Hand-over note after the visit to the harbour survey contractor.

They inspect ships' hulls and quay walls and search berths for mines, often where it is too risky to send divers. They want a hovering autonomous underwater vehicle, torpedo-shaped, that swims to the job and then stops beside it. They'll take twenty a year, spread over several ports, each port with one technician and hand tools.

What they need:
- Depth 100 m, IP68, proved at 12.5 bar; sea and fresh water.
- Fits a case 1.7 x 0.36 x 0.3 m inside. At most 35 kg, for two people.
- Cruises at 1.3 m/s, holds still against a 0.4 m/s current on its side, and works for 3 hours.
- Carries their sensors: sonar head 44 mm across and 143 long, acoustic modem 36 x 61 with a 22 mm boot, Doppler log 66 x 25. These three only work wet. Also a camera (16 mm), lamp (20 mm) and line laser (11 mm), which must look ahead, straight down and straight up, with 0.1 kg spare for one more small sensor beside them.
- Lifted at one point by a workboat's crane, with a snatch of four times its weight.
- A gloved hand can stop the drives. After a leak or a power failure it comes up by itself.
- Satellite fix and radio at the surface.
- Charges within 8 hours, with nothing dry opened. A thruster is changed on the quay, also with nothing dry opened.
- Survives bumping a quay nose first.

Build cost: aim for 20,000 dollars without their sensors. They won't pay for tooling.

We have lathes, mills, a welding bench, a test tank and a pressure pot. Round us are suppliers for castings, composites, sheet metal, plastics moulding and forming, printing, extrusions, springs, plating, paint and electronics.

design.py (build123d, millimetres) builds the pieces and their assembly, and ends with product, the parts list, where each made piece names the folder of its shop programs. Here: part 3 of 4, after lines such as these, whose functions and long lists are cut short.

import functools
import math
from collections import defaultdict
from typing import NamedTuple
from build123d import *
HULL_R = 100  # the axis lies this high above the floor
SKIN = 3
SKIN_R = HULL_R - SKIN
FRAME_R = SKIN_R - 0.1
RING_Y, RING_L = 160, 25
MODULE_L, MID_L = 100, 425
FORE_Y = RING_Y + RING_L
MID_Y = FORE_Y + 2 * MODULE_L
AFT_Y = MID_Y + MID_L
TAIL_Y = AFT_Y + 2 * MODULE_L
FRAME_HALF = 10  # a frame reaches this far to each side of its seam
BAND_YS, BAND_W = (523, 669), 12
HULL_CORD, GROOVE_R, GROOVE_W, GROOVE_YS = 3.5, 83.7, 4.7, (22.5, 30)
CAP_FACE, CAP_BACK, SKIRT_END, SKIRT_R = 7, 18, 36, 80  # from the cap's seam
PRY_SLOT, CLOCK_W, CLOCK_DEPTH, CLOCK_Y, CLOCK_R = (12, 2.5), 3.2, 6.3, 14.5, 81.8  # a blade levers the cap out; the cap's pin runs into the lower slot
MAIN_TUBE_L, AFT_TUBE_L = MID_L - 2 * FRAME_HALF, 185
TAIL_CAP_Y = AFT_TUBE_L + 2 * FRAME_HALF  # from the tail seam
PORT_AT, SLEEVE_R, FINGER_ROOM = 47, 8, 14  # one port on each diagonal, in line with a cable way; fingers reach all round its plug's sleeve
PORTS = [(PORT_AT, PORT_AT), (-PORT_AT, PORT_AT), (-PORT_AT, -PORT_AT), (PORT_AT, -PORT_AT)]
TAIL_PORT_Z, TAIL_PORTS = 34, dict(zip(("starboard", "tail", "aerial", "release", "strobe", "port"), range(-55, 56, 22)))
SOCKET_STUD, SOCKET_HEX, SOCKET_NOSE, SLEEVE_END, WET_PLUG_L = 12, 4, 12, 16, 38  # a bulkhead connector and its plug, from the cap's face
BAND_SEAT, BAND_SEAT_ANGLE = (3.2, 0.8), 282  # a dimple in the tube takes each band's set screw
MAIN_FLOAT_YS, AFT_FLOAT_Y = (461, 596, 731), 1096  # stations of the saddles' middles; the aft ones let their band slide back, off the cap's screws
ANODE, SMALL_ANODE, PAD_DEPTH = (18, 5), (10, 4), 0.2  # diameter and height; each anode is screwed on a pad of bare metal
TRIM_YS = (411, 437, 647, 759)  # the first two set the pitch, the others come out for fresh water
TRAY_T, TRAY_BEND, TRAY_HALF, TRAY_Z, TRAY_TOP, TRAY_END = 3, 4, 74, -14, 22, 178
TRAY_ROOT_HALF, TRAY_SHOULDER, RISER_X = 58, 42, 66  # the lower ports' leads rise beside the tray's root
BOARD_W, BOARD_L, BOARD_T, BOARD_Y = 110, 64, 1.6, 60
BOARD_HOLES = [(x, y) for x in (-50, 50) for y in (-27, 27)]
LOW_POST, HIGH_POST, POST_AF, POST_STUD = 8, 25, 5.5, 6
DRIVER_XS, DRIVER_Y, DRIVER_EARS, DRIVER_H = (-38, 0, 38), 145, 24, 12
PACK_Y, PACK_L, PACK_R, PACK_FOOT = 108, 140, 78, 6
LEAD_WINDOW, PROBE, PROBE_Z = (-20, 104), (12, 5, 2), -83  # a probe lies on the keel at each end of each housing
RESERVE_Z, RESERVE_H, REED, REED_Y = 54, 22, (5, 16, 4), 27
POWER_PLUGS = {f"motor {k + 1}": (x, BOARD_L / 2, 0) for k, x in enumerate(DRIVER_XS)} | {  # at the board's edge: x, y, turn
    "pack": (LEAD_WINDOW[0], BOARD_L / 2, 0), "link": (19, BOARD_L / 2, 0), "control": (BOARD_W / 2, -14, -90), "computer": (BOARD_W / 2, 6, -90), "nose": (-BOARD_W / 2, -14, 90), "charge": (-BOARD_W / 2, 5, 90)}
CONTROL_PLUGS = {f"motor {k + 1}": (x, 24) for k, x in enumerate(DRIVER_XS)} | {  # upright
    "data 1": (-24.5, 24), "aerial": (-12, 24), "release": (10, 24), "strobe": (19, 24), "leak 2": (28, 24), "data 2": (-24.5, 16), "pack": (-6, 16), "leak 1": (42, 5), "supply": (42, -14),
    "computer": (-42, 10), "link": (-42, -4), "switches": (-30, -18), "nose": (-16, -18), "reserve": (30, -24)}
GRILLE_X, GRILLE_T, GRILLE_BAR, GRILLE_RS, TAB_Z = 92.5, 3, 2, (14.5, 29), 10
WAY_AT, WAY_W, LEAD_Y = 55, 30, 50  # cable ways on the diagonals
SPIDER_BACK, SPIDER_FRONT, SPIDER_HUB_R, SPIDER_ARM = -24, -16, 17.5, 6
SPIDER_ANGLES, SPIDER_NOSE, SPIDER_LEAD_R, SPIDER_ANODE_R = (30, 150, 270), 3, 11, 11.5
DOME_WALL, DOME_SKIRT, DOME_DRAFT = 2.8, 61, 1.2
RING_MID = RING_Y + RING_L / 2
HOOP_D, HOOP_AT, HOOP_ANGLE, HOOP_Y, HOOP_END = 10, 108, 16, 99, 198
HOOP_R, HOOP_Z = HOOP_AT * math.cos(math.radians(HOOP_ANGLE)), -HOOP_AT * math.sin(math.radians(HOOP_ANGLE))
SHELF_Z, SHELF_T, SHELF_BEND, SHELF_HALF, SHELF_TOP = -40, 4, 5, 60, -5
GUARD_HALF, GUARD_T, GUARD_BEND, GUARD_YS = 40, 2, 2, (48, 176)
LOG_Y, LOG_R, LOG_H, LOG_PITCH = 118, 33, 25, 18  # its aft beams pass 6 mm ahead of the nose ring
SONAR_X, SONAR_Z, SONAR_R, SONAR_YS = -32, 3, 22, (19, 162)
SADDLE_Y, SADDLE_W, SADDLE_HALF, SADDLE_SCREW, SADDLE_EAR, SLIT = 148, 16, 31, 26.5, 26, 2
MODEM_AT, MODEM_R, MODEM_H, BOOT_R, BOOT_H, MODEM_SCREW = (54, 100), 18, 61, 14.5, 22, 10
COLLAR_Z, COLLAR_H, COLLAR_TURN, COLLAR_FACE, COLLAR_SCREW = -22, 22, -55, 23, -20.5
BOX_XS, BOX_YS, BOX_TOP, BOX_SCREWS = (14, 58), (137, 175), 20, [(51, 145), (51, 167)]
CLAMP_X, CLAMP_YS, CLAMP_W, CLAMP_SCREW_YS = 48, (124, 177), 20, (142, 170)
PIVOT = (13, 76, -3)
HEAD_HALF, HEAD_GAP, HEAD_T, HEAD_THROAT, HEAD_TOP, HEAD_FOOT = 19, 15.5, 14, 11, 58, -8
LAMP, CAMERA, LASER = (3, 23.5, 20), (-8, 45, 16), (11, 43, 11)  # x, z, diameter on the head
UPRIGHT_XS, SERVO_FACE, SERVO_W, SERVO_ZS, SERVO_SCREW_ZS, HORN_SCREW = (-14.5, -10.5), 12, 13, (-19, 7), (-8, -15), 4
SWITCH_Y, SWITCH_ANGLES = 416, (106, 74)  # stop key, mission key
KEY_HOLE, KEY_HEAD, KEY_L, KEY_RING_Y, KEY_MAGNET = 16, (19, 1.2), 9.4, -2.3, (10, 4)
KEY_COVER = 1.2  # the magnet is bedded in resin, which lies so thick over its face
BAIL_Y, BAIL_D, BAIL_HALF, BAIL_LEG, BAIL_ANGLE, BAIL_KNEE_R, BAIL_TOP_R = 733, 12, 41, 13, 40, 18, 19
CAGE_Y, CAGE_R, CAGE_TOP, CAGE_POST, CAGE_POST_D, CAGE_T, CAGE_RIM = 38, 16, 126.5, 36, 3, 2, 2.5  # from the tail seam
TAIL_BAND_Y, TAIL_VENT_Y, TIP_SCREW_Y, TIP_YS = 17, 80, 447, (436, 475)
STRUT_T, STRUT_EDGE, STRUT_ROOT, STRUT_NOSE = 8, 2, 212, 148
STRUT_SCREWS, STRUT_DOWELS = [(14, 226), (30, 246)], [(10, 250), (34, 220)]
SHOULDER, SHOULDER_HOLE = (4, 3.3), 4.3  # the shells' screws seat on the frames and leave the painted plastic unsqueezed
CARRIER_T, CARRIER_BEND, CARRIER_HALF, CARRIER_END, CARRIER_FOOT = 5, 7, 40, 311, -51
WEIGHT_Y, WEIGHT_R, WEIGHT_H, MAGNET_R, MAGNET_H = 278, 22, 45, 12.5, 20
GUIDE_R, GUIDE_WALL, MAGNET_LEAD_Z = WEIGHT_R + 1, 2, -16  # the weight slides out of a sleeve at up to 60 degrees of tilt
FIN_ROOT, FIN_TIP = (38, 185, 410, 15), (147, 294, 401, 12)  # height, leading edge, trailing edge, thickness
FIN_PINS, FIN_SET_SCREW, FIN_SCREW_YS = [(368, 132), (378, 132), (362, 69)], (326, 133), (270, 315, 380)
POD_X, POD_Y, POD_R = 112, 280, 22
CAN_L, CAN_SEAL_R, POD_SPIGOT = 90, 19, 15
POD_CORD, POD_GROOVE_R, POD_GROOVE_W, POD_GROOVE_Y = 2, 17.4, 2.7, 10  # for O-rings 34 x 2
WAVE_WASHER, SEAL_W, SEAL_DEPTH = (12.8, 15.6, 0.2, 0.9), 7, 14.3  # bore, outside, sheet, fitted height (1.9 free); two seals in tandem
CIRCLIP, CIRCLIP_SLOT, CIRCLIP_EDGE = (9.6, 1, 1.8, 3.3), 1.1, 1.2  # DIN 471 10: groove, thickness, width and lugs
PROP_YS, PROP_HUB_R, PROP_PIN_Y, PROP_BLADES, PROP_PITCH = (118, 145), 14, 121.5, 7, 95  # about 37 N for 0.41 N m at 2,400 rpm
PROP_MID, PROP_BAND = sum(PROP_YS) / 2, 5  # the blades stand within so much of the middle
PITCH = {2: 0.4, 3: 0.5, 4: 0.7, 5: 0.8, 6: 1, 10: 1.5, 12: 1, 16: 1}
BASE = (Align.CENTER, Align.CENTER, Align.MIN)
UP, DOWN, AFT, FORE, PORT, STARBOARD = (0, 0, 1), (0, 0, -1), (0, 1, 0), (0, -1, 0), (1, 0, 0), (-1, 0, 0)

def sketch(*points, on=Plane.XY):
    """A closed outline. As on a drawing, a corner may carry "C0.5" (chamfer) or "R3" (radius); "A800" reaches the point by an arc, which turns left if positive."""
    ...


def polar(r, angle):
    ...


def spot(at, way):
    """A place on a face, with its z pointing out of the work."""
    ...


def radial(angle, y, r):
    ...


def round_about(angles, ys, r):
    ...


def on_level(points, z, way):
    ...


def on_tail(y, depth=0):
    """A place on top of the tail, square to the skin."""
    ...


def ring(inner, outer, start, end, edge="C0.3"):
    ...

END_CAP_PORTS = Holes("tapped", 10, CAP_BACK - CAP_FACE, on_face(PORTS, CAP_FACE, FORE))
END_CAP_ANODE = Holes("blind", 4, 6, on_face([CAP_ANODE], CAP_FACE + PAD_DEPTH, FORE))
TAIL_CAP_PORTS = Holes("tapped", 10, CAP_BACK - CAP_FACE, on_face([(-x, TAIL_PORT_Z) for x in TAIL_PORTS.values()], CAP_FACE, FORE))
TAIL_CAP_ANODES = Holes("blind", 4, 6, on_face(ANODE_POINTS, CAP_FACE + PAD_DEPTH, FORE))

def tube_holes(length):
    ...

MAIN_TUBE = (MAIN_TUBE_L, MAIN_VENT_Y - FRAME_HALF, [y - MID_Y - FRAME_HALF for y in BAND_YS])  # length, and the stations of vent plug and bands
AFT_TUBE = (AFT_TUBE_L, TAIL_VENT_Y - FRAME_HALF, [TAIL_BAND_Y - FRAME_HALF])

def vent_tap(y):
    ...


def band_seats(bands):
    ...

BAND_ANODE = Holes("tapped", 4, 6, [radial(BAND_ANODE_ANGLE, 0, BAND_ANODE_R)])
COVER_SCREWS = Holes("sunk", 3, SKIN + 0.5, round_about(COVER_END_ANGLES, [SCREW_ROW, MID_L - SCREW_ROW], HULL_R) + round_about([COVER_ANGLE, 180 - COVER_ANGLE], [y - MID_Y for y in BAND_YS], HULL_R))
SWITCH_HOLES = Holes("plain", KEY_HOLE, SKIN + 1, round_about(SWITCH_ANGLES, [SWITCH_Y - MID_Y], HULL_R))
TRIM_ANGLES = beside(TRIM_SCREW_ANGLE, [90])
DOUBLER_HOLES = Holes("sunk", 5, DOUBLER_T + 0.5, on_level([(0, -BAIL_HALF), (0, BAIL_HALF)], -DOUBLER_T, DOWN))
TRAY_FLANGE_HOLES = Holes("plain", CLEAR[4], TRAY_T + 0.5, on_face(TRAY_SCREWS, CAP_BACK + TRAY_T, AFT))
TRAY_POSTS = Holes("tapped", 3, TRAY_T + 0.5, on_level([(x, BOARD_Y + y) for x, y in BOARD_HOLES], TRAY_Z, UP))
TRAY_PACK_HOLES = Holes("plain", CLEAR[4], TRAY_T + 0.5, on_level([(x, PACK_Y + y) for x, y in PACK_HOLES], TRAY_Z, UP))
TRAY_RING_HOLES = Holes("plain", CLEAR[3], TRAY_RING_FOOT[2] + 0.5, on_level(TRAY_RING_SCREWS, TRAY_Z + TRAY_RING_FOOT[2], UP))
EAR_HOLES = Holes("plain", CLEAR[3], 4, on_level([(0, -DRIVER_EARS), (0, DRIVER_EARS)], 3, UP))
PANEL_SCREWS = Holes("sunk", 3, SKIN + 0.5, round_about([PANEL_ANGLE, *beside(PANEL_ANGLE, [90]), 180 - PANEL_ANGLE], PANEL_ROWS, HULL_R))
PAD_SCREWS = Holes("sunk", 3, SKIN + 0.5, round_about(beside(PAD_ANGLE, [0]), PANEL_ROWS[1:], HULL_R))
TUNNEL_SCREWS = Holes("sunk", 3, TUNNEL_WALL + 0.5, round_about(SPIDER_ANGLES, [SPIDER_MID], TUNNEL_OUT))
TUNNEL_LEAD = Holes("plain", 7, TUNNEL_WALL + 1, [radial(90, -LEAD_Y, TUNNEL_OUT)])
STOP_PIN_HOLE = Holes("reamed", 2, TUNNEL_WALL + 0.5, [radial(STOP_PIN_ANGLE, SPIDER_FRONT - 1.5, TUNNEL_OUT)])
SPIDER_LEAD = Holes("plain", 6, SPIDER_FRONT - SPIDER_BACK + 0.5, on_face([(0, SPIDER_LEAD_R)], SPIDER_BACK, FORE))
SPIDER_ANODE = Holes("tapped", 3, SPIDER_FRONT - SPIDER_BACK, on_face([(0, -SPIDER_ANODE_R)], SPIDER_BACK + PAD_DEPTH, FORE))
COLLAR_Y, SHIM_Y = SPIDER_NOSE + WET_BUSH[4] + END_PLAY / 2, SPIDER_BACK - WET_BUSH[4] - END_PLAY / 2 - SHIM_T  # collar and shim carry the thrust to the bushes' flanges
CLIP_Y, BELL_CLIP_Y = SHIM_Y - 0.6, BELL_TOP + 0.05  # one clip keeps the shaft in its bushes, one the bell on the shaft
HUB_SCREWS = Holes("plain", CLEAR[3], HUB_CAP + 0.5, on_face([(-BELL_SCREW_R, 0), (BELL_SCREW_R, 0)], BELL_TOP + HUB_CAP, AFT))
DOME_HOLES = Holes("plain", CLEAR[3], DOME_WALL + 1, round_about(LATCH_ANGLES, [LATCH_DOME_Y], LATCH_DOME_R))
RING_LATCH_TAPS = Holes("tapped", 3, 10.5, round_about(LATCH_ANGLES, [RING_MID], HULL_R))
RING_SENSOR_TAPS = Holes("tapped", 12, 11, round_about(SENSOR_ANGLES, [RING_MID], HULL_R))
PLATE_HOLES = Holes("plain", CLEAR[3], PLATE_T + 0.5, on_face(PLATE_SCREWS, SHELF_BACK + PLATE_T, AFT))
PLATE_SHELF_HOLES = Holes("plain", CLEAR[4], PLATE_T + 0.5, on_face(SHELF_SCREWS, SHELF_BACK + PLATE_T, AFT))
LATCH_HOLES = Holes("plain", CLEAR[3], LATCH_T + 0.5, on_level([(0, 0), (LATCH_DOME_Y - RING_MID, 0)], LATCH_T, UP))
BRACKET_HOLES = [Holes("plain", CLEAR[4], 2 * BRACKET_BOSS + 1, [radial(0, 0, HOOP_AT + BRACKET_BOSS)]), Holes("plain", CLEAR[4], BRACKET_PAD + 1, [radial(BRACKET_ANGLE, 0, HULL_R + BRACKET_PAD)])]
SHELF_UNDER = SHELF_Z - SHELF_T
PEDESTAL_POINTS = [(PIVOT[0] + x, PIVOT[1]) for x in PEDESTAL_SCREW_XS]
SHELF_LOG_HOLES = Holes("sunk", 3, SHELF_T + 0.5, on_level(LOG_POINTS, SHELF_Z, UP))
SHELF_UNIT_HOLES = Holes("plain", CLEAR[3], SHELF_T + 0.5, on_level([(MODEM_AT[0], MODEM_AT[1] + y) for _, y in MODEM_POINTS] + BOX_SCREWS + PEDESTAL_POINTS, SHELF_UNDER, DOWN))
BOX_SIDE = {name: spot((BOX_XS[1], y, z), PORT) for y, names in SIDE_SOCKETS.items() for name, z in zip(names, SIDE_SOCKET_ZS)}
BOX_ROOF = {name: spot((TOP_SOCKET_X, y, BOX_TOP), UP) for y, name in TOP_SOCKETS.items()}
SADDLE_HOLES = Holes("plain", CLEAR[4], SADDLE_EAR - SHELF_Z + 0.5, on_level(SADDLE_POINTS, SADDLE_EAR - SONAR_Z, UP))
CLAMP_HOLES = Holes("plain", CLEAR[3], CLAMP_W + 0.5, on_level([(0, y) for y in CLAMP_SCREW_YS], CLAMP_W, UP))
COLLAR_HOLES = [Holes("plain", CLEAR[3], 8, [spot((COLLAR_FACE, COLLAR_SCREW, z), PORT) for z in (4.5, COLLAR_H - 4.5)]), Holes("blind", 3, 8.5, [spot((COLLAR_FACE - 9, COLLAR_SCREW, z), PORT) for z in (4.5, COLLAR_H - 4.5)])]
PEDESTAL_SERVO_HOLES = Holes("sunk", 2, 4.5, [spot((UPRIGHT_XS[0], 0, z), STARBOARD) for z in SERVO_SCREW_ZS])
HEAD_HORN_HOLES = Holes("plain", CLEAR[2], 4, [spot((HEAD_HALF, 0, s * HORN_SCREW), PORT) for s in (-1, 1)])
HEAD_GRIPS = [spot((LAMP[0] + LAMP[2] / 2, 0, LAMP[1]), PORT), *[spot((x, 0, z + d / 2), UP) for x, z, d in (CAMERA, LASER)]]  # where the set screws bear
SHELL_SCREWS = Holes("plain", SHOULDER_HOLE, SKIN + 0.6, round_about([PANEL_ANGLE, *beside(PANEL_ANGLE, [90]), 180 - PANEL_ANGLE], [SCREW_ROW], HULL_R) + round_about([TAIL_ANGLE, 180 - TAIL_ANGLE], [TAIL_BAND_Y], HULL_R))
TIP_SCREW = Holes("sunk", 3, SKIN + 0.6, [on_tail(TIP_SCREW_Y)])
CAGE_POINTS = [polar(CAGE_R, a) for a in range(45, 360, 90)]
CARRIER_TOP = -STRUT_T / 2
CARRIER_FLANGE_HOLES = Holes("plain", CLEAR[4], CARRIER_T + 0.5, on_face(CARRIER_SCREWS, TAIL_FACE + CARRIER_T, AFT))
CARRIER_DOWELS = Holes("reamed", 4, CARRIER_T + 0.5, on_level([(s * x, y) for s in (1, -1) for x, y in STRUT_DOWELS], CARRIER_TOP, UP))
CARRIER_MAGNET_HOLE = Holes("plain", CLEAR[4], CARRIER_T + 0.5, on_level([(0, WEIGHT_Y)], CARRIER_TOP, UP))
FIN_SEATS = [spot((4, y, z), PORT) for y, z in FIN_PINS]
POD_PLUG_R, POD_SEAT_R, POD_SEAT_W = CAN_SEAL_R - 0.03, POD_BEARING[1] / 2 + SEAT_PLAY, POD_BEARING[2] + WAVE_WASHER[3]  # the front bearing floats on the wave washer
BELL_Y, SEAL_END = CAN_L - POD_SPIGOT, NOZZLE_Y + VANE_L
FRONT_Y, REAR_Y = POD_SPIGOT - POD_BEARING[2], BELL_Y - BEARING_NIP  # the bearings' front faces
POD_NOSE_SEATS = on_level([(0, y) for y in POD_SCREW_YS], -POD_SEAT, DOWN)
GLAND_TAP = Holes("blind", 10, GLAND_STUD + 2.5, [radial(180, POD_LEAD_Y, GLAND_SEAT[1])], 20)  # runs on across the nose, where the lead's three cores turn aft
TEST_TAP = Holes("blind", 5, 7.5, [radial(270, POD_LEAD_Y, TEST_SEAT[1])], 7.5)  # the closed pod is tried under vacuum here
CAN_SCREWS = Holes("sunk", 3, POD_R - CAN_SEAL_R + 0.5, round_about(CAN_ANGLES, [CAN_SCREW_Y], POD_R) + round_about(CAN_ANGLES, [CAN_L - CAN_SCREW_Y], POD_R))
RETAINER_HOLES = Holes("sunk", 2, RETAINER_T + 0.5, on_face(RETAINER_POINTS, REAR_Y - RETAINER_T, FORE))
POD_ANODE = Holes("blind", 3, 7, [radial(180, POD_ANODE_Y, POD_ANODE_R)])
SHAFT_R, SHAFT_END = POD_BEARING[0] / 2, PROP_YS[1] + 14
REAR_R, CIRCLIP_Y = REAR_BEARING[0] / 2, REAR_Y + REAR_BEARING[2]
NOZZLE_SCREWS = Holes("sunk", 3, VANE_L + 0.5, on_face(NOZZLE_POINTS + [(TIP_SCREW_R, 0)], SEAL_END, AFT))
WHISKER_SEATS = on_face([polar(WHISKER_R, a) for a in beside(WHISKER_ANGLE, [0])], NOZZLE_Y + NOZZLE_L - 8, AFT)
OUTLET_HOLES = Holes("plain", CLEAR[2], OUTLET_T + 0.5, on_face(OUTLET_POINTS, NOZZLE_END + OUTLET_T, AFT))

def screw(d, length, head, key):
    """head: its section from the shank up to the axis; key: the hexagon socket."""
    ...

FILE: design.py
def cap_head(d, length):  # ISO 4762
    r = {2: 1.9, 3: 2.75, 4: 3.5, 5: 4.25}[d]
    return screw(d, length, [(d / 2, 0), (r, 0), (r, d, f"C{d / 10}"), (0, d)], {2: 1.5, 3: 2.5, 4: 3, 5: 4}[d])


def make_shoulder_screw():  # M3; its origin is the shoulder's seat
    r, length = SHOULDER[0] / 2, SHOULDER[1]
    return screw(3, 5, [(1.5, 0), (r, 0), (r, length), (3, length), (3, length + 1.3, "C0.5"), (0, length + 1.3)], 2)


def set_screw(d, length):  # ISO 4026
    return screw(d, length, [(d / 2, 0), (0, 0)], {2: 0.9, 3: 1.5}[d])


def tapping(d, length):
    return screw(d, length, [(d / 2, 0), (0.95 * d, 0), (0.95 * d, 0.48 * d), (0.64 * d, 0.83 * d), (0, 0.83 * d)], 0.6 * d)


def lock_nut(d):  # ISO 10511
    flats, body, high = {3: (5.5, 2.4, 4), 5: (8, 4.7, 6.2), 6: (10, 5.2, 7)}[d]
    with BuildPart() as nut:
        with BuildSketch():
            RegularPolygon(flats / 2, 6, major_radius=False)
        extrude(amount=body)
        Cylinder(0.45 * flats, high, align=BASE)
        Hole(d / 2)
    return nut.part


def make_standoff(length):  # male-female, M3, 5.5 across flats
    up, down = (Align.CENTER, Align.CENTER, Align.MIN), (Align.CENTER, Align.CENTER, Align.MAX)
    with BuildPart() as standoff:
        Cylinder(0.59 * POST_AF, length, align=up)
        chamfer(standoff.edges().filter_by(GeomType.CIRCLE), 0.08 * POST_AF)
        with BuildSketch():
            RegularPolygon(POST_AF / 2, 6, major_radius=False, rotation=30)
        extrude(amount=length, mode=Mode.INTERSECT)
        with Locations((0, 0, length)):
            Cylinder(1.5, POST_STUD, align=down, mode=Mode.SUBTRACT)
        Cylinder(1.5 - 0.65 * PITCH[3], 1.5 * PITCH[3], align=down)
        with Locations((0, 0, -1.5 * PITCH[3])):
            Cylinder(1.5, POST_STUD - 1.5 * PITCH[3], align=down)
        chamfer(standoff.edges().group_by(Axis.Z)[0], 0.6 * PITCH[3])
    return standoff.part


def flanged_bush(bore, outside, length, flange, thick):
    with BuildPart() as bush:
        with Locations((0, 0, thick - length)):
            Cylinder(outside / 2, length, align=BASE)
        chamfer(bush.edges().filter_by(GeomType.CIRCLE).sort_by(Axis.Z)[0], 0.5, 0.5 * math.tan(math.radians(30)), reference=bush.faces().filter_by(GeomType.CYLINDER)[0])
        Cylinder(flange / 2, thick, align=BASE)
        Cylinder(bore / 2, 3 * length, mode=Mode.SUBTRACT)
        rims = bush.edges().filter_by(GeomType.CIRCLE)
        chamfer(rims.group_by(Axis.Z)[-1].sort_by(SortBy.RADIUS)[0], 0.3 * thick)
        fillet(rims.group_by(Axis.Z)[-1].sort_by(SortBy.RADIUS)[-1], 0.2 * thick)
    return bush.part


def sleeve(bore, outside, length):
    with BuildPart() as piece:
        Cylinder(outside / 2, length, align=BASE)
        if bore:
            Hole(bore / 2)
    return piece.part


def grommet(bore, hole, length):  # a rubber bush with a collar, a little larger than its hole
    with BuildPart() as piece:
        Cylinder(hole / 2 + 1, 1, align=BASE)
        with Locations((0, 0, -length)):
            Cylinder(1.02 * hole / 2, length, align=BASE)
        Hole(bore / 2)
    return piece.part


def race(size, inner):
    bore, outside, width, between = size
    with BuildPart() as piece:
        revolve(sketch(*ring(*((bore / 2, between / 2) if inner else (between / 2 + 0.1, outside / 2)), 0, width, "C0.2"), on=Plane.XZ), Axis.Z)
        with Locations((0, 0, width / 2)):
            Torus(between / 2 + 0.6, 1.03 if inner else 1, mode=Mode.SUBTRACT if inner else Mode.ADD)
    return piece.part


def make_wave_washer():  # three waves, at its working height
    bore, outside, sheet, high = WAVE_WASHER
    rims = [Edge.make_spline([(*polar(d / 2, a), (high - sheet) / 2 * (1 + math.cos(math.radians(3 * a)))) for a in range(0, 360, 10)], periodic=True) for d in (bore, outside)]
    with BuildPart() as washer:
        extrude(Face.make_surface_from_curves(*rims), sheet, dir=UP)
    return washer.part


def o_ring(bore, cord):
    with BuildPart() as piece:
        Torus((bore + cord) / 2, cord / 2)
    return piece.part


def make_circlip():  # DIN 471, sprung into its groove
    inner, (_, thick, wide, lug) = CIRCLIP[0] / 2, CIRCLIP
    with BuildPart() as clip:
        with BuildSketch():
            with Locations((0, 0.2 * wide)):
                Circle(inner + 0.8 * wide)
            Rectangle(8.4, 2 * inner, align=(Align.CENTER, Align.MAX))
            Circle(inner + lug, mode=Mode.INTERSECT)
            Circle(inner, mode=Mode.SUBTRACT)
            Rectangle(2.4, 2 * inner, align=(Align.CENTER, Align.MAX), mode=Mode.SUBTRACT)
            with Locations((-2.7, -6), (2.7, -6)):  # for the pliers
                Circle(0.75, mode=Mode.SUBTRACT)
        extrude(amount=thick)
    return clip.part


def e_clip():  # DIN 6799 3.2
    with BuildPart() as clip:
        add(sleeve(3.2, 7, 0.6))
        Box(7, 2.7, 2, align=(Align.MIN, Align.CENTER, Align.CENTER), mode=Mode.SUBTRACT)
    return clip.part


# ---- Assembly: every copy is placed at the step that fits it
# Screws without a lock nut have a nylon locking patch, and go into aluminium with conductive zinc paste; bearing journals are k5; none of it is drawn
# Each anode lies on bare metal: on every cap, both main bands, each tunnel's spider, each pod and each stern shaft. Screws in bare threads and on bare seats bond the rest to them:
# tubes, skin, frames and nose to the caps, the carrier to the tail cap, tunnels to spiders, struts to pods, propellers to shafts. Each bond is tried at under 1 ohm.

FLOOR, TO_Y, TO_Z, OVER, ABOUT = Pos(0, 0, HULL_R), Rot(-90, 0, 0), Rot(90, 0, 0), Rot(0, 180, 0), Rot(0, 0, 180)
TAIL, HEAD = Pos(0, TAIL_Y, 0), Pos(*PIVOT)
FORE_CAP, AFT_CAP, END_OF_TAIL = Pos(0, MID_Y, 0), Pos(0, AFT_Y, 0) * ABOUT, TAIL * Pos(0, TAIL_CAP_Y, 0) * ABOUT
MODULES = {"fore lateral": (FORE_Y, 0, 1), "fore vertical": (FORE_Y + MODULE_L, 90, -1), "aft vertical": (AFT_Y, 90, 1), "aft lateral": (AFT_Y + MODULE_L, 0, -1)}  # front seam, roll, the end that has a frame ring
END_CAPS = {"fore cap": (FORE_CAP, ("Power", "Signal", "Signal", "Power")), "aft cap": (AFT_CAP, ("Power", "Power", "Blank", "Signal")), "tail bulkhead": (TAIL, ("Power", "Power", "Blank", "Signal"))}  # the connector in each port
TAIL_KINDS = ("Power", "Signal", "Signal", "Signal", "Signal", "Power")
PODS = {"port": TAIL * Pos(POD_X, POD_Y, 0), "starboard": TAIL * OVER * Pos(POD_X, POD_Y, 0)}
places, bodies, joins, order, joints, drives = defaultdict(list), defaultdict(list, hull=[]), [], [], [], []


def heading(place, way):
    return [round(v, 6) for v in (place * Pos(*way)).position - place.position]


def point(place, *at):
    return [round(v, 3) for v in (FLOOR * place * Pos(*at)).position]


def copy(piece, place, body="hull"):
    places[piece].append(FLOOR * place)
    bodies[body].append(name := f"{piece}-{len(places[piece])}")
    return name


def group(name):
    order.append({"group": name, "steps": []})
    return order[-1]["steps"]


def put(steps, names, way=None, travel=0):
    steps.append({"put": names} | ({"from": list(way), "travel": travel} if way else {}))


def fit(steps, piece, place, way=None, travel=0, body="hull"):
    """Fits one copy, which comes from that side of the vehicle."""
    put(steps, [name := copy(piece, place, body)], way, travel)
    return name


def drive_in(steps, piece, spots, frame=Location(), travel=30, body="hull", out=UP):
    """Fits screws and the like along their own axes; those that come from one side share a step."""
    sides, names = defaultdict(list), []
    for place in (frame * s for s in spots):
        names.append(copy(piece, place, body))
        sides[tuple(heading(place, out))].append(names[-1])
    for way, together in sides.items():
        put(steps, together, way, travel)
    return names


def bearing(steps, size, place, way, body):
    """Pressed onto its journal by the inner ring."""
    rings = [copy(f"{size} outer ring", place * TO_Y), copy(f"{size} inner ring", place * TO_Y, body)]
    put(steps, rings, way, SHAFT_END - BELL_Y + 5)
    return rings[1]


def fit_anodes(steps, taps, frame):
    piece, size = {3: ("Small anode", SMALL_ANODE), 4: ("Anode", ANODE)}[taps.d]
    drive_in(steps, piece, [s * TO_Z for s in taps.spots], frame, out=AFT)
    drive_in(steps, f"Button screw M{taps.d}x10", [s * Pos(0, 0, size[1]) for s in taps.spots], frame)


def module_frame(name):
    y, roll, _ = MODULES[name]
    return Pos(0, y + MODULE_L / 2, 0) * Rot(0, roll, 0)


def reed_seat(angle):
    """Inside the fore cap's skirt, under a key."""
    return radial(angle, REED_Y, SKIRT_R - 0.04) * Rot(180, 0, -90)


def motor_frame(name):
    return module_frame(name) * Rot(0, 0, -90)

def build_tunnel(name):
    frame, rotor = motor_frame(name), f"{name} rotor"
    out, back = heading(frame, AFT), heading(frame, FORE)
    steps = group(rotor)
    bell = fit(steps, "Motor bell", frame, body=rotor)
    magnets = fit(steps, "Tunnel motor magnets", frame, back, 25, rotor)
    shaft = fit(steps, "Tunnel shaft", frame, back, 30, rotor)
    fit(steps, "E-clip", frame * Pos(0, BELL_CLIP_Y) * TO_Y, heading(frame, STARBOARD), 8, rotor)
    fit(steps, "Tunnel propeller", frame, out, 30, rotor)
    drive_in(steps, "Button screw M3x8", HUB_SCREWS.spots, frame, body=rotor)
    steps = group(f"{name} motor")
    spider = fit(steps, "Motor spider", frame)
    joins.append([drive_in(steps, "Motor grommet", SPIDER_LEAD.spots, frame, 12)[0], spider, "press"])
    fit_anodes(steps, SPIDER_ANODE, frame)
    for bush in drive_in(steps, "Tunnel bush", [spot((0, SPIDER_BACK, 0), FORE), spot((0, SPIDER_NOSE, 0), AFT)], frame, 12):
        joins.append([bush, spider, "press"])
    put(steps, stack := [copy("Tunnel motor stack", frame), copy("Tunnel motor windings", frame)], out, 25)
    put(steps, [f"@{rotor}"], out, 40)
    fit(steps, "Thrust shim", frame * Pos(0, SHIM_Y) * TO_Y, back, 8, rotor)
    fit(steps, "E-clip", frame * Pos(0, CLIP_Y) * TO_Y, heading(frame, STARBOARD), 8, rotor)
    steps = group(f"{name} tunnel")
    tube = fit(steps, "Tunnel tube", frame)
    joins.append([drive_in(steps, "Stop pin", [STOP_PIN_HOLE.spots[0] * Pos(0, 0, -5.05)], frame, 10)[0], tube, "press"])
    put(steps, [f"@{name} motor"], back, 110)
    drive_in(steps, "Skin screw", TUNNEL_SCREWS.spots, frame)
    joins.append([drive_in(steps, "Tunnel grommet", TUNNEL_LEAD.spots, frame, 12)[0], tube, "press"])
    for half in (Rot(), OVER):
        place = module_frame(name) * half * (ABOUT if MODULES[name][2] < 0 else Rot())
        joins.append([fit(steps, "Module float", place, heading(place, UP), 45), tube, "glue"])
    joins.extend([[magnets, bell, "glue"], [shaft, bell, "press"], [stack[0], spider, "glue"]])
    joints.append({"name": name, "type": "hinge", "on": "hull", "moves": rotor, "at": point(frame, 0, 0, 0), "axis": out})
    drives.append({"joint": name, "by": [stack[0], magnets], "rated": 0.25, "peak": 0.4, "speed": 19800, "brake": False})


def build_mouth(name, side):
    frame = module_frame(name) * side
    steps = group(title := f"{name} grille {len(places['Grille']) % 2 + 1}")
    fit(steps, "Grille", frame * Plane.YZ.offset(GRILLE_X).location)
    for pad in (frame, frame * Rot(180, 0, 0)):
        fit(steps, "Mouth pad", pad, heading(pad, AFT), 10)
    put(order, [f"@{title}"], heading(frame, PORT), 20)
    for pad in (frame, frame * Rot(180, 0, 0)):
        drive_in(order, "Skin screw", PAD_SCREWS.spots, pad)


def build_module(name, way):
    frame = module_frame(name)
    put(order, [f"@{name} tunnel"], way, 30)
    if name == "fore lateral":
        put(order, ["@nose"], way, 30)
    elif name == "aft lateral":
        put(order, ["@aft housing"], way, 30)
    else:
        fit(order, "Frame ring", frame * Pos(0, way[1] * MODULE_L / 2), way, 30)
    for half in (frame * OVER, frame):
        fit(order, "Module panel", half, heading(half, UP), 85)
        drive_in(order, "Skin screw", PANEL_SCREWS.spots, half)
    for side in (Rot(), ABOUT):
        build_mouth(name, side)


def plug_in(steps, frame, ports, kinds):
    for kind in ("Power", "Signal"):
        drive_in(steps, f"{kind} plug", [s for s, k in zip(ports.spots, kinds) if k == kind], frame, 15)


def build_cap(name, piece, frame, ports, kinds):
    steps, inward = group(name), heading(frame, AFT)
    cap = fit(steps, piece, frame)
    joins.append([drive_in(steps, "Clocking pin", [radial(270, CLOCK_Y, CLOCK_R)], frame, 12)[0], cap, "press"])
    for y in GROOVE_YS:
        fit(steps, "Hull O-ring", frame * Pos(0, y) * TO_Y, inward, 20)
    for kind in ("Power", "Signal", "Blank"):
        drive_in(steps, f"{kind} connector", [s for s, k in zip(ports.spots, kinds) if k == kind], frame)
    joins.append([fit(steps, "Leak probe", frame * Pos(0, SKIRT_END, PROBE_Z) * TO_Y, inward, 10), cap, "glue"])
    return steps, cap


def build_tray(steps, frame, powered):
    inward, level = heading(frame, AFT), frame * Pos(0, BOARD_Y, TRAY_Z + LOW_POST)
    posts = on_level(BOARD_HOLES, BOARD_T, UP)
    fit(steps, "Tray", frame, inward, 25)
    drive_in(steps, "Button screw M4x8", TRAY_FLANGE_HOLES.spots, frame)
    if powered:  # the pack comes from below, its plugs first through the window; the ring's feet slide over the seats of its rear screws
        steps.append({"put": [copy("Battery", frame * Pos(0, PACK_Y, TRAY_Z - TRAY_T))], "path": [heading(frame, (0, 3, 0)), [0, 0, -40]]})
        drive_in(steps, "Button screw M4x8", TRAY_PACK_HOLES.spots[::2], frame)
        fit(steps, "Tray ring", frame, inward, 55)
        drive_in(steps, "Button screw M3x8", TRAY_RING_HOLES.spots, frame)
        drive_in(steps, "Button screw M4x8", TRAY_PACK_HOLES.spots[1::2], frame)
    for x in DRIVER_XS if powered else DRIVER_XS[:1]:
        fit(steps, "Motor driver" if powered else "Attitude unit", seat := frame * Pos(x, DRIVER_Y, TRAY_Z), inward, 65)
        drive_in(steps, "Button screw M3x6", EAR_HOLES.spots, seat)
    drive_in(steps, "Low standoff", TRAY_POSTS.spots, frame)
    fit(steps, "Power board" if powered else "Computer", level, UP, 30)
    if powered:
        drive_in(steps, "High standoff", posts, level)
        fit(steps, "Control board", level := level * Pos(0, 0, BOARD_T + HIGH_POST), UP, 20)
    drive_in(steps, "Button screw M3x6", posts, level)


def dress_tube(steps, seat, vent, bands, turn=Rot()):
    """The bands slide on, each until its set screw finds its dimple; the vent plug follows them."""
    for y in bands:
        fit(steps, "Hull band", seat * Pos(0, y) * turn, AFT, MAIN_TUBE_L - y + BAND_W)
    drive_in(steps, "Set screw M3x5", [s * Pos(0, 0, 5 - BAND_SEAT[1]) for s in band_seats(bands).spots], seat)
    drive_in(steps, "Vent plug", vent_tap(vent).spots, seat)


def fit_saddles(steps, tube, stations):
    for y in stations:
        piece = "Middle float" if y == MAIN_FLOAT_YS[1] else "Hull float"
        for place in (Pos(0, y), Pos(0, y) * ABOUT):
            joins.append([fit(steps, piece, place, heading(place, PORT), 70), tube, "glue"])


def build_housings():
    """The cap without a battery goes in first; its leads are plugged to the other tray while that stands outside the tube."""
    for name, (frame, kinds) in END_CAPS.items():
        steps, cap = build_cap(name, "End cap", frame, END_CAP_PORTS, kinds)
        joins.append([fit(steps, "Cap float", frame, heading(frame, FORE), 25), cap, "glue"])
        fit_anodes(steps, END_CAP_ANODE, frame)
        plug_in(steps, frame, END_CAP_PORTS, kinds)
        build_tray(steps, frame, name != "aft cap")
        for angle in SWITCH_ANGLES if name == "fore cap" else ():
            joins.append([drive_in(steps, "Reed switch", [reed_seat(angle)], frame, 10)[0], cap, "glue"])
    fit(steps, "Reserve supply", seat := TAIL * Pos(0, CAP_BACK, RESERVE_Z) * TO_Y * Rot(0, 0, 90), AFT, 25)
    drive_in(steps, "Button screw M3x8", EAR_HOLES.spots, seat)
    steps, _ = build_cap("tail cap", "Tail cap", END_OF_TAIL, TAIL_CAP_PORTS, TAIL_KINDS)
    fit_anodes(steps, TAIL_CAP_ANODES, END_OF_TAIL)
    steps = group("aft housing")
    aft = fit(steps, "Aft tube", tube := TAIL * Pos(0, FRAME_HALF))
    put(steps, ["@tail cap"], AFT, 30)
    put(steps, ["@tail bulkhead"], FORE, TRAY_END)
    drive_in(steps, "Skin screw", tube_holes(AFT_TUBE_L).spots, tube)
    dress_tube(steps, tube, *AFT_TUBE[1:], Rot(0, 90, 0))
    fit_saddles(steps, aft, [AFT_FLOAT_Y])
    main = fit(order, "Main tube", tube := FORE_CAP * Pos(0, FRAME_HALF))
    dress_tube(order, tube, *MAIN_TUBE[1:])
    put(order, ["@aft cap"], AFT, TRAY_END + 20)
    put(order, ["@fore cap"], FORE, TRAY_END)
    drive_in(order, "Skin screw", tube_holes(MAIN_TUBE_L).spots, tube)
    fit_saddles(order, main, MAIN_FLOAT_YS)


def build_covers():
    steps = group("upper cover")
    upper = fit(steps, "Upper cover", FORE_CAP)
    fit(steps, "Bail doubler", doubler := Pos(0, BAIL_Y, SKIN_R), DOWN, 20)
    fit(steps, "Bail", Pos(0, BAIL_Y, HULL_R), UP, 20)
    drive_in(steps, "Sunk screw M5x16", DOUBLER_HOLES.spots, doubler)
    steps = group("lower cover")
    fit(steps, "Lower cover", FORE_CAP * OVER)
    for y in TRIM_YS:
        fit(steps, "Trim bar", Pos(0, y) * OVER, UP, 30)
    drive_in(steps, "Skin screw", round_about(TRIM_ANGLES, TRIM_YS, HULL_R), OVER)
    put(order, ["@lower cover"], DOWN, HULL_R)
    drive_in(order, "Skin screw", COVER_SCREWS.spots, FORE_CAP * OVER)
    for y in BAND_YS:
        fit_anodes(order, BAND_ANODE, Pos(0, y))
    put(order, ["@upper cover"], UP, HULL_R)
    drive_in(order, "Skin screw", COVER_SCREWS.spots, FORE_CAP)
    for name, seat in zip(("stop key", "mission key"), SWITCH_HOLES.spots):
        steps, out = group(name), heading(seat, UP)
        key = fit(steps, "Magnet key", place := FORE_CAP * seat * TO_Z * Rot(0, 90, 0))
        joins.append([drive_in(steps, "Key magnet", [seat * Pos(0, 0, KEY_COVER - KEY_L)], FORE_CAP, 10, out=DOWN)[0], key, "glue"])
        steps.append({"put": [resin := copy("Key potting", FORE_CAP * seat * Pos(0, 0, -KEY_L))], "in_place": "poured"})
        joins.append([resin, key, "glue"])
        if name == "stop key":
            steps.append({"put": [lanyard := copy("Key lanyard", place)], "in_place": "tied"})
            joins.append([lanyard, key, "linked"])
        grip = drive_in(steps, "Key O-ring", [seat * Pos(0, 0, KEY_RING_Y)], FORE_CAP, 10, out=DOWN)[0]
        joins.extend([[grip, key, "press"], [grip, upper, "press"]])
        put(order, [f"@{name}"], out, 15)


def build_camera_head():
    steps, head = group("camera head"), "camera head"
    yoke = fit(steps, "Camera yoke", HEAD, body=head)
    joins.append([fit(steps, "Pivot bush", HEAD * spot((-HEAD_GAP, 0, 0), PORT), PORT, 8, head), yoke, "press"])
    for piece, (x, z, _) in (("Lamp", LAMP), ("Camera", CAMERA), ("Laser", LASER)):
        fit(steps, piece, HEAD * Pos(x, 0, z), FORE, 30, head)
    drive_in(steps, "Set screw M3x5", [grip * Pos(0, 0, 4.97) for grip in HEAD_GRIPS], HEAD, body=head)
    steps = group("tilt unit")
    fit(steps, "Pedestal", HEAD)
    put(steps, servo := [copy("Tilt servo case", HEAD), copy("Tilt servo horn", HEAD, head)], PORT, 30)
    drive_in(steps, "Sunk screw M2x8", PEDESTAL_SERVO_HOLES.spots, HEAD)
    put(steps, ["@camera head"], UP, 25)
    drive_in(steps, "Cap screw M2x6", HEAD_HORN_HOLES.spots, HEAD, body=head)
    fit(steps, "Pivot pin", HEAD * spot((UPRIGHT_XS[1], 0, 0), STARBOARD), STARBOARD, 12)
    drive_in(steps, "Set screw M2x5", [spot((sum(UPRIGHT_XS) / 2, -6.97, 0), FORE)], HEAD)
    joints.append({"name": "camera tilt", "type": "hinge", "on": "hull", "moves": head, "at": point(HEAD, 0, 0, 0), "axis": list(PORT), "range": [-90, 90]})
    drives.append({"joint": "camera tilt", "by": servo, "rated": 0.2, "peak": 0.5, "speed": 300, "brake": False})


def build_nose():
    build_camera_head()
    steps, sonar, modem = group("sensor shelf"), Pos(SONAR_X, 0, SONAR_Z), Pos(*MODEM_AT, SHELF_Z)
    fit(steps, "Sensor shelf", Location())
    fit(steps, "Log guard", Location(), DOWN, 20)
    fit(steps, "Velocity log", Pos(0, LOG_Y, SHELF_UNDER - GUARD_T), DOWN, 45)
    drive_in(steps, "Sunk screw M3x12", SHELF_LOG_HOLES.spots)
    put(steps, ["@tilt unit"], UP, 20)
    drive_in(steps, "Button screw M3x12", on_level(PEDESTAL_POINTS, SHELF_UNDER - GUARD_T, DOWN))
    box = fit(steps, "Junction box", Location(), UP, 65)
    put(steps, unit := [copy("Modem", modem), copy("Modem boot", modem * Pos(0, 0, MODEM_H) * TO_Z)], UP, 65)
    drive_in(steps, "Button screw M3x10", SHELF_UNIT_HOLES.spots[:4])
    collar = fit(steps, "Modem collar", seat := Pos(*MODEM_AT, COLLAR_Z) * Rot(0, 0, COLLAR_TURN), UP, 80)
    drive_in(steps, "Button screw M3x16", COLLAR_HOLES[0].spots, seat)
    compass = fit(steps, "Compass", seat * Plane.YZ.offset(COLLAR_FACE).location * Pos(-3, COLLAR_H / 2), heading(seat, PORT), 10)
    fit(steps, "Cable clamp", clamp := Pos(CLAMP_X, 0, BOX_TOP), UP, 25)
    drive_in(steps, "Button screw M3x25", CLAMP_HOLES.spots, clamp)
    saddle = fit(steps, "Sonar clamp", clamp := sonar * Pos(0, SADDLE_Y), UP, 50)
    head = fit(steps, "Sonar", sonar, FORE, 130)
    drive_in(steps, "Cap screw M4x70", SADDLE_HOLES.spots, clamp, 75)
    joins.extend([[collar, unit[0], "clamp"], [compass, collar, "glue"], [saddle, head, "clamp"]])
    plugs = drive_in(steps, "Nose plug", BOX_SIDE.values(), travel=10)
    steps = group("nose")
    fit(steps, "Nose ring", Location())
    for piece, seat in zip(("Depth sensor", "Temperature sensor"), RING_SENSOR_TAPS.spots):
        drive_in(steps, piece, [seat * TO_Z], out=FORE, travel=15)
    fit(steps, "Nose plate", Location(), AFT, 15)
    drive_in(steps, "Button screw M3x8", PLATE_HOLES.spots)
    put(steps, ["@sensor shelf"], FORE, 45)
    drive_in(steps, "Button screw M4x8", PLATE_SHELF_HOLES.spots)
    plugs += drive_in(steps, "Nose plug", BOX_ROOF.values(), travel=10)  # the ring's sensors were screwed in with their leads free
    steps[-1] = {"put": steps[-1]["put"], "path": [[0, 0, 45], [0, -RING_Y, 0]]}
    joins.extend([plug, box, "press"] for plug in plugs)


def build_dome():
    steps, latches = group("dome"), RING_LATCH_TAPS.spots
    fit(steps, "Dome", Location())
    drive_in(steps, "Dome latch", latches)
    for latch, hole in zip(latches, DOME_HOLES.spots):
        drive_in(steps, "Button screw M3x12", LATCH_HOLES.spots[1:], latch)
        drive_in(steps, "Washer M3", [inside := hole * Pos(0, 0, -DOME_WALL - 0.05) * Rot(180, 0, 0)], travel=10)
        drive_in(steps, "Lock nut M3", [inside * Pos(0, 0, 0.5)], travel=10)
    put(order, ["@dome"], FORE, RING_Y)
    for latch in latches:
        drive_in(order, "Button screw M3x10", LATCH_HOLES.spots[:1], latch)
    steps, sides = group("hoop"), [side * Rot(0, HOOP_ANGLE, 0) for side in (Pos(0, RING_MID, 0), Pos(0, RING_MID, 0) * ABOUT)]
    hoop = fit(steps, "Guard hoop", Location())
    for side, x in zip(sides, (HOOP_R, -HOOP_R)):
        fit(steps, "Hoop bracket", side, AFT, 40)
        joins.append([fit(steps, "Hoop cap", Pos(x, HOOP_END, HOOP_Z), AFT, 15), hoop, "press"])
    put(order, ["@hoop"], FORE, 200)
    for side in sides:
        drive_in(order, "Button screw M4x25", BRACKET_HOLES[0].spots, side)
        drive_in(order, "Button screw M4x10", BRACKET_HOLES[1].spots, side)


def build_thruster(name):
    frame, rotor = PODS[name], f"{name} rotor"
    steps = group(rotor)
    shaft = fit(steps, "Stern shaft", frame, body=rotor)
    back = bearing(steps, "Bearing 6800", frame * Pos(0, REAR_Y), AFT, rotor)
    fit(steps, "Shaft circlip", frame * Pos(0, CIRCLIP_Y + CIRCLIP_SLOT - CIRCLIP[1]) * TO_Y, AFT, 85, rotor)
    steps = group(f"{name} pod nose")
    fit(steps, "Pod nose", frame)
    fit(steps, "Pod O-ring", frame * Pos(0, POD_GROOVE_Y) * TO_Y, AFT, 10)
    fit(steps, "Wave washer", frame * Pos(0, POD_SPIGOT - POD_SEAT_W) * TO_Y, AFT, 12)
    drive_in(steps, "Pod penetrator", GLAND_TAP.spots, frame)  # the lead is drawn through, the nut tightened, and the cores joined to the windings before the nose goes home
    steps = group(f"{name} end bell")
    bell = fit(steps, "End bell", frame)
    fit(steps, "Pod O-ring", frame * Pos(0, CAN_L - POD_GROOVE_Y) * TO_Y, FORE, 10)
    for k in (0, 1):  # with grease between them
        joins.append([fit(steps, "Shaft seal", frame * Pos(0, SEAL_END - SEAL_DEPTH + k * SEAL_W), AFT, 20), bell, "press"])
    put(steps, [f"@{rotor}"], FORE, 90)
    fit(steps, "Bearing retainer", frame, FORE, 70)
    drive_in(steps, "Sunk screw M2x8", RETAINER_HOLES.spots, frame)
    magnets = fit(steps, "Stern motor rotor", frame, FORE, 60, rotor)
    front = bearing(steps, "Bearing 688", frame * Pos(0, FRONT_Y), FORE, rotor)
    fit_anodes(steps, POD_ANODE, frame)
    steps = group(f"{name} thruster")
    can = fit(steps, "Pod can", frame)
    put(steps, stack := [copy("Stern motor stack", frame), copy("Stern motor windings", frame)], FORE, 75)
    put(steps, [f"@{name} pod nose"], FORE, 20)
    put(steps, [f"@{name} end bell"], AFT, 90)
    drive_in(steps, "Skin screw", CAN_SCREWS.spots, frame)
    drive_in(steps, "Test plug", TEST_TAP.spots, frame)
    fit(steps, "Nozzle", frame, AFT, 50)
    drive_in(steps, "Sunk screw M3x12", NOZZLE_SCREWS.spots[:3], frame, 55)
    nozzle = f"Nozzle-{len(places['Nozzle'])}"
    whisker = drive_in(steps, "Whisker", [max(WHISKER_SEATS, key=lambda s: (frame * s).position.Z)], frame)[0]
    steps = group(f"{name} strut")
    fit(steps, "Strut", strut := frame * Pos(-POD_X, -POD_Y))
    put(steps, [f"@{name} thruster"], AFT, 170)
    drive_in(steps, "Cap screw M3x8", POD_NOSE_SEATS, frame)
    drive_in(steps, "Sunk screw M3x12", NOZZLE_SCREWS.spots[3:], frame, 55)
    pin = fit(steps, "Drive pin", frame * spot((-10, PROP_PIN_Y, 0), PORT), heading(frame, PORT), 18, rotor)
    steps[-1] = {"put": [pin], "path": [[18 * v for v in heading(frame, PORT)], [0, 50, 0]]}
    fit(steps, f"{name.capitalize()} propeller", frame, AFT, 50, rotor)
    fit(steps, "Washer M6", frame * Pos(0, PROP_YS[1]) * TO_Y, AFT, 20, rotor)
    fit(steps, "Lock nut M6", frame * Pos(0, PROP_YS[1] + 1.6) * TO_Y, AFT, 20, rotor)
    fit(steps, "Shaft anode", frame * Pos(0, PROP_YS[1] + 8.6), AFT, 20, rotor)
    fit(steps, "Nozzle grille", frame, AFT, 45)
    drive_in(steps, "Tapping screw 2.2x9.5", OUTLET_HOLES.spots, frame)
    order.append({"put": [f"@{name} strut"], "path": [[0, 0, STRUT_T], [100 * v for v in heading(frame, PORT)]]})
    drive_in(order, "Cap screw M5x20", on_level([(x if name == "port" else -x, y) for x, y in STRUT_SCREWS], STRUT_T / 2, UP), TAIL)
    drive_in(order, "Lock nut M5", on_level([(x if name == "port" else -x, y) for x, y in STRUT_SCREWS], CARRIER_TOP - CARRIER_T, DOWN), TAIL, 10)
    joins.extend([[magnets, shaft, "glue"], [stack[0], can, "glue"], [front, shaft, "press"], [back, shaft, "press"], [pin, shaft, "press"], [whisker, nozzle, "glue"]])
    joints.append({"name": f"{name} propeller", "type": "hinge", "on": "hull", "moves": rotor, "at": point(frame, 0, PROP_MID, 0), "axis": list(AFT)})
    drives.append({"joint": f"{name} propeller", "by": [stack[0], magnets], "rated": 0.45, "peak": 0.8, "speed": 14400, "brake": False})


def build_tail():
    carrier = fit(order, "Strut carrier", TAIL, AFT, 20)
    drive_in(order, "Button screw M4x10", CARRIER_FLANGE_HOLES.spots, TAIL)
    joins.extend([pin, carrier, "press"] for pin in drive_in(order, "Strut dowel", [s * Pos(0, 0, -CARRIER_T) for s in CARRIER_DOWELS.spots], TAIL, 15))
    fit(order, "Weight guide", TAIL, DOWN, 20)
    magnet = fit(order, "Release magnet", seat := TAIL * Pos(0, WEIGHT_Y, CARRIER_TOP - CARRIER_T - GUIDE_WALL), DOWN, 80)
    drive_in(order, "Button screw M4x12", CARRIER_MAGNET_HOLE.spots, TAIL)
    for name in PODS:
        build_thruster(name)
    plug_in(order, END_OF_TAIL, TAIL_CAP_PORTS, TAIL_KINDS)
    joins.append([fit(order, "Tail float", TAIL, AFT, 230), carrier, "glue"])
    steps = group("fin")
    fit(steps, "Fin", TAIL)
    fit(steps, "Aerial", TAIL * Pos(0, 0, FIN_TIP[0]), AFT, 50)
    fit(steps, "Fin trailer", TAIL, AFT, 35)
    drive_in(steps, "Tapping screw 2.2x9.5", FIN_SEATS, TAIL)
    steps = group("upper tail")
    shell = fit(steps, "Upper tail shell", TAIL)
    put(steps, ["@fin"], UP, 20)
    drive_in(steps, "Tapping screw 3.5x13", [on_tail(y, SKIN) * Rot(180, 0, 0) for y in FIN_SCREW_YS], TAIL)
    joins.append([foot := fit(steps, "Cage seat", TAIL * Pos(0, CAGE_Y), DOWN, 15), shell, "glue"])
    joins.append([fit(steps, "Strobe", TAIL * Pos(0, CAGE_Y, HULL_R) * TO_Z, UP, 15), shell, "glue"])
    cage = group("cage")
    top = fit(cage, "Cage ring", TAIL * Pos(0, CAGE_Y, CAGE_TOP - CAGE_T))
    for post in drive_in(cage, "Cage post", on_level([(x, CAGE_Y + y) for x, y in CAGE_POINTS], CAGE_TOP - CAGE_POST, UP), TAIL, 10, out=DOWN):
        joins.extend([[post, top, "weld"], [post, foot, "glue"], [post, shell, "glue"]])  # TIG
    order.insert(-1, order.pop())
    put(steps, ["@cage"], UP, 10)
    steps = group("tail tip")
    fit(steps, "Tail tip", TAIL)
    fit(steps, "Tail connector", TAIL * Pos(0, TIP_YS[1]), AFT, 15)
    fit(order, "Lower tail shell", TAIL * OVER, DOWN, HULL_R)
    put(order, ["@tail tip"], UP, 50)
    put(order, ["@upper tail"], UP, HULL_R)
    for half in (TAIL * OVER, TAIL):
        drive_in(order, "Shoulder screw", [s * Pos(0, 0, FRAME_R - HULL_R) for s in SHELL_SCREWS.spots], half)
        drive_in(order, "Sunk screw M3x12", TIP_SCREW.spots, half)
    joins.append([fit(order, "Drop weight", seat * Pos(0, 0, -MAGNET_H) * TO_Y, DOWN, 60), magnet, "magnet"])  # the magnet holds it without current


def build():
    for name in MODULES:
        build_tunnel(name)
    build_nose()
    build_housings()
    build_covers()
    for name, way in (("fore vertical", FORE), ("fore lateral", FORE), ("aft vertical", AFT), ("aft lateral", AFT)):
        build_module(name, way)
    build_dome()
    build_tail()


def copies(piece, shape):
    return [place * shape for place in places[piece]]



cables = []
POWER_Z, CONTROL_Z = TRAY_Z + LOW_POST + BOARD_T + 3, TRAY_Z + LOW_POST + HIGH_POST + 2 * BOARD_T + 6  # the plugs' mouths
DRIVER_TOP, PORT_IN, PORT_OUT = TRAY_Z + DRIVER_H, CAP_FACE + SOCKET_STUD, CAP_FACE - WET_PLUG_L
LOOP_YS, PACK_SIDE_R = (TRAY_END + 20, MID_L - TRAY_END - 20), 81  # the service loops lie between the trays; the probes' leads pass between pack and tube


def at(frame, *points):
    return [(frame * Pos(*p)).position for p in points]


def cable(d, *corners, finish="black rubber", moving=0, bend=4.5):
    """A cable through these corners, each rounded to so many diameters, or as its legs allow. The first so many corners ride on the camera head."""
    legs = [b - a for a, b in zip(corners, corners[1:])]
    halves = [0, *(math.tan(math.radians(a.get_angle(b)) / 2) for a, b in zip(legs, legs[1:])), 0]
    through = [(0, corners[0], legs[0])]
    for k, (a, b) in enumerate(zip(legs, legs[1:]), 1):
        if halves[k] > 0.001:
            radius = min(bend * d, *(0.98 * leg.length / (halves[k] + other) for leg, other in ((a, halves[k - 1]), (b, halves[k + 1]))))
            axis, steps = Axis((0, 0, 0), a.cross(b)), math.ceil(a.get_angle(b) / 31)
            spoke = a.normalized().cross(axis.direction) * radius
            centre = corners[k] - a.normalized() * radius * halves[k] - spoke
            through += [(k, centre + spoke.rotate(axis, turn), a.rotate(axis, turn)) for turn in (a.get_angle(b) * n / steps for n in range(steps + 1))]
    through.append((len(legs), corners[-1], legs[-1]))
    cables.append({"d": d, "finish": finish, "through": [["camera head" if k < moving else "hull", point(Location(), *p), [round(v, 4) for v in way.normalized()]] for k, p, way in through]})


def wet(frame, port, reach):
    """Up to a plug, from so far off."""
    return at(frame, (port[0], PORT_OUT - reach, port[1]), (port[0], PORT_OUT, port[1]))


def dry(frame, port, reach, aside=0):
    """Away from a connector's inner end."""
    return at(frame, (port[0] + aside, PORT_IN, port[1]), (port[0] + aside, PORT_IN + reach, port[1]))

def riser(frame, port, top, aside=0):
    """From a lower connector up past the tray's root, ahead of the pack."""
    x, reach = math.copysign(RISER_X, port[0]) + aside, 14
    return [*dry(frame, port, reach, aside), *at(frame, (x, PORT_IN + reach, TRAY_Z - 10), (x, PORT_IN + reach, top))]


def coil(frame, r, start, end, front, back=None):
    """Round the hull's axis from one angle to the other, and from one station to the other."""
    steps, rise = math.ceil(abs(end - start) / 30), 0 if back is None else back - front
    corner = r / math.cos(math.radians(end - start) / steps / 2)
    return [(frame * radial(start + (end - start) * k / steps, front + rise * k / steps, corner if 0 < k < steps else r)).position for k in range(steps + 1)]


def stowed(seam, r, start, end, way=1):
    """Out of one cable way, round the groove between two modules, and on along another."""
    return [radial(start, seam - way * 35, r).position, *coil(Location(), r, start, end, seam), radial(end, seam + way * 35, r).position]


def service_loop(r, start, end):
    return [(FORE_CAP * radial(start, LOOP_YS[0] - 22, r)).position, *coil(FORE_CAP, r, start, end, *LOOP_YS), (FORE_CAP * radial(end, LOOP_YS[1] + 22, r)).position]


def control_plug(frame, name, top):
    x, y = CONTROL_PLUGS[name]
    return at(frame, (x, BOARD_Y + y, top), (x, BOARD_Y + y, CONTROL_Z))


def power_plug(frame, name, reach):
    x, y, turn = POWER_PLUGS[name]
    return at(frame * Pos(x, BOARD_Y + y, POWER_Z) * Rot(0, 0, turn), (0, reach, 0), (0, 0, 0))


def driver(frame, k, top, y=DRIVER_Y + 8):
    return at(frame, (DRIVER_XS[k], y, top), (DRIVER_XS[k], y, DRIVER_TOP))


def motor_lead(name):
    return at(motor_frame(name), (0, SPIDER_FRONT + 1, SPIDER_LEAD_R), (0, -LEAD_Y, SPIDER_LEAD_R), (0, -LEAD_Y, WAY_AT))


def wire_tunnels():
    for name, cap, port in (("fore vertical", FORE_CAP, 0), ("aft vertical", AFT_CAP, 1), ("aft lateral", TAIL, 1)):  # a loop in the way lets the plug be locked before the module is pushed home
        away = MODULES[name][2]
        cable(4, *motor_lead(name), *at(module_frame(name), (-66, away * 16, 64), (-66, away * 40, 64), (-PORT_AT, away * 40, PORT_AT)), wet(cap, PORTS[port], 0)[1], bend=3.5)
    cable(4, *motor_lead("fore lateral"), *stowed(FORE_Y + MODULE_L, 80.3, 128, 315)[1:], *wet(FORE_CAP, PORTS[3], 8), bend=3.5)
    for d, port, r, start, end, finish in ((7, 0, 70, 133, 407, "red rubber"), (6, 3, 78.5, 225, -45, "blue rubber")):
        cable(d, *wet(AFT_CAP, PORTS[port], 8)[::-1], *stowed(AFT_Y + MODULE_L, r, start, end), *wet(TAIL, PORTS[port], 8), finish=finish)


def probe_lead(frame, y, start, end):
    return [*at(frame, (0, SKIRT_END + PROBE[2], PROBE_Z)), *coil(frame, PACK_SIDE_R, start, end, y)]


def wire_tray(frame):
    window, pack = (LEAD_WINDOW[0], LEAD_WINDOW[1] + 6), TRAY_Z - TRAY_T - PACK_FOOT
    cable(5, *at(frame, (*window, pack)), *power_plug(frame, "pack", window[1] - BOARD_Y - BOARD_L / 2), finish="red rubber")
    cable(1.5, *at(frame, (LEAD_WINDOW[0] + 7, LEAD_WINDOW[1], pack), (LEAD_WINDOW[0] + 7, LEAD_WINDOW[1], 34), (CONTROL_PLUGS["pack"][0], 92, 34)), *control_plug(frame, "pack", 34), finish="white rubber")
    for k, x in enumerate(DRIVER_XS):
        cable(4, *power_plug(frame, f"motor {k + 1}", 12)[::-1], *at(frame, (x, DRIVER_Y - 24, DRIVER_TOP - 4), (x, DRIVER_Y - 20, DRIVER_TOP - 4)), finish="red rubber")
        cable(2, *control_plug(frame, f"motor {k + 1}", 35)[::-1], *driver(frame, k, 35, DRIVER_Y - 14), finish="white rubber")
    side = power_plug(frame, "control", 13)
    cable(3, *side[::-1], side[0] + Vector(0, 0, 38 - POWER_Z), *control_plug(frame, "supply", 38))
    cable(1.5, *probe_lead(frame, 56, 270, 380), *control_plug(frame, "leak 1", 35), finish="blue rubber")


def wire_main_housing():
    computer = lambda x: at(AFT_CAP, (x, BOARD_Y + 60, 12), (x, BOARD_Y + BOARD_L / 2 - 2, 12))
    cable(4, *dry(FORE_CAP, PORTS[0], 20), *driver(FORE_CAP, 2, 44))
    cable(4, *riser(FORE_CAP, PORTS[3], 30), *at(FORE_CAP, (58, 48, 50), (36, 90, 56)), *driver(FORE_CAP, 1, 50))
    side = power_plug(FORE_CAP, "nose", 14)
    cable(3, *dry(FORE_CAP, PORTS[1], 27, -2), side[0] + Vector(0, 0, 25), *side, finish="orange rubber")
    cable(2.5, *dry(FORE_CAP, PORTS[1], 9, 2), *at(FORE_CAP, (-28, 28, 44)), *control_plug(FORE_CAP, "nose", 44), finish="orange rubber")
    for angle, pins, reach in zip(SWITCH_ANGLES, ((-1, -3), (3, 1)), (40, REED[1])):
        for x, side in zip(pins, (-1.2, 1.2)):
            ends = at(FORE_CAP * reed_seat(angle), (side, REED[1] / 2, REED[2] / 2), (side, reach, REED[2] / 2))
            cable(1.2, *ends, *[p + Vector(x, 0, 0) for p in control_plug(FORE_CAP, "switches", 57 - x)])
    cable(2, *at(AFT_CAP, (DRIVER_XS[0], DRIVER_Y - 20, 0), (DRIVER_XS[0], BOARD_Y + BOARD_L / 2 - 2, 0)))
    cable(3, *riser(AFT_CAP, PORTS[3], 6, -2), *at(AFT_CAP, (RISER_X - 2, 56, 6), (44, 56, 6)), finish="blue rubber")
    # Each lead from tray to tray makes a loop that lets either tray be drawn right out
    cable(1.5, *control_plug(FORE_CAP, "leak 2", 35)[::-1], *at(FORE_CAP, (28, 110, 30), (62, 158, 30)), *service_loop(79, 22, 270), *at(AFT_CAP, (0, 60, PROBE_Z), (0, SKIRT_END + PROBE[2], PROBE_Z)), finish="blue rubber")
    cable(3, *riser(FORE_CAP, PORTS[2], 12), *at(FORE_CAP, (-62, 56, 12)), *service_loop(72, 160, 450), *computer(0), finish="blue rubber")
    cable(3, *control_plug(FORE_CAP, "link", 42)[::-1], *at(FORE_CAP, (-52, 80, 42)), *service_loop(65, 140, 520), *riser(AFT_CAP, PORTS[3], 24, 2)[::-1], finish="blue rubber")
    cable(3, *power_plug(FORE_CAP, "computer", 13)[::-1], *at(FORE_CAP, (68, 120, 6)), *service_loop(58, 10, 385), *computer(-24), finish="red rubber")
    cable(3, *control_plug(FORE_CAP, "computer", 48)[::-1], *service_loop(51, 110, 425), *computer(-12))
    cable(4, *driver(FORE_CAP, 0, 16)[::-1], *service_loop(44, 155, -315)[1:], *dry(AFT_CAP, PORTS[1], 40)[::-1])
    cable(5, *power_plug(FORE_CAP, "link", 18)[::-1], *at(FORE_CAP, (19, DRIVER_Y, 22)), *service_loop(35, 55, 500), *dry(AFT_CAP, PORTS[0], 60)[::-1], finish="red rubber")


def folded(name, x, aside, front=106, rise=17):
    """From a connector in the tail cap forward, back and forward again, each run so much above the last: the fold pays out as the tray is drawn."""
    start, back = TAIL_PORTS[name] + aside, TAIL_CAP_Y - PORT_IN - 4
    middle, levels = (start + x) / 2, [TAIL_PORT_Z + k * rise for k in range(3)]
    return at(TAIL, (start, TAIL_CAP_Y - PORT_IN, levels[0]), (start, front, levels[0]), (middle, front, levels[1]), (middle, back, levels[1]), (x, back, levels[2]))
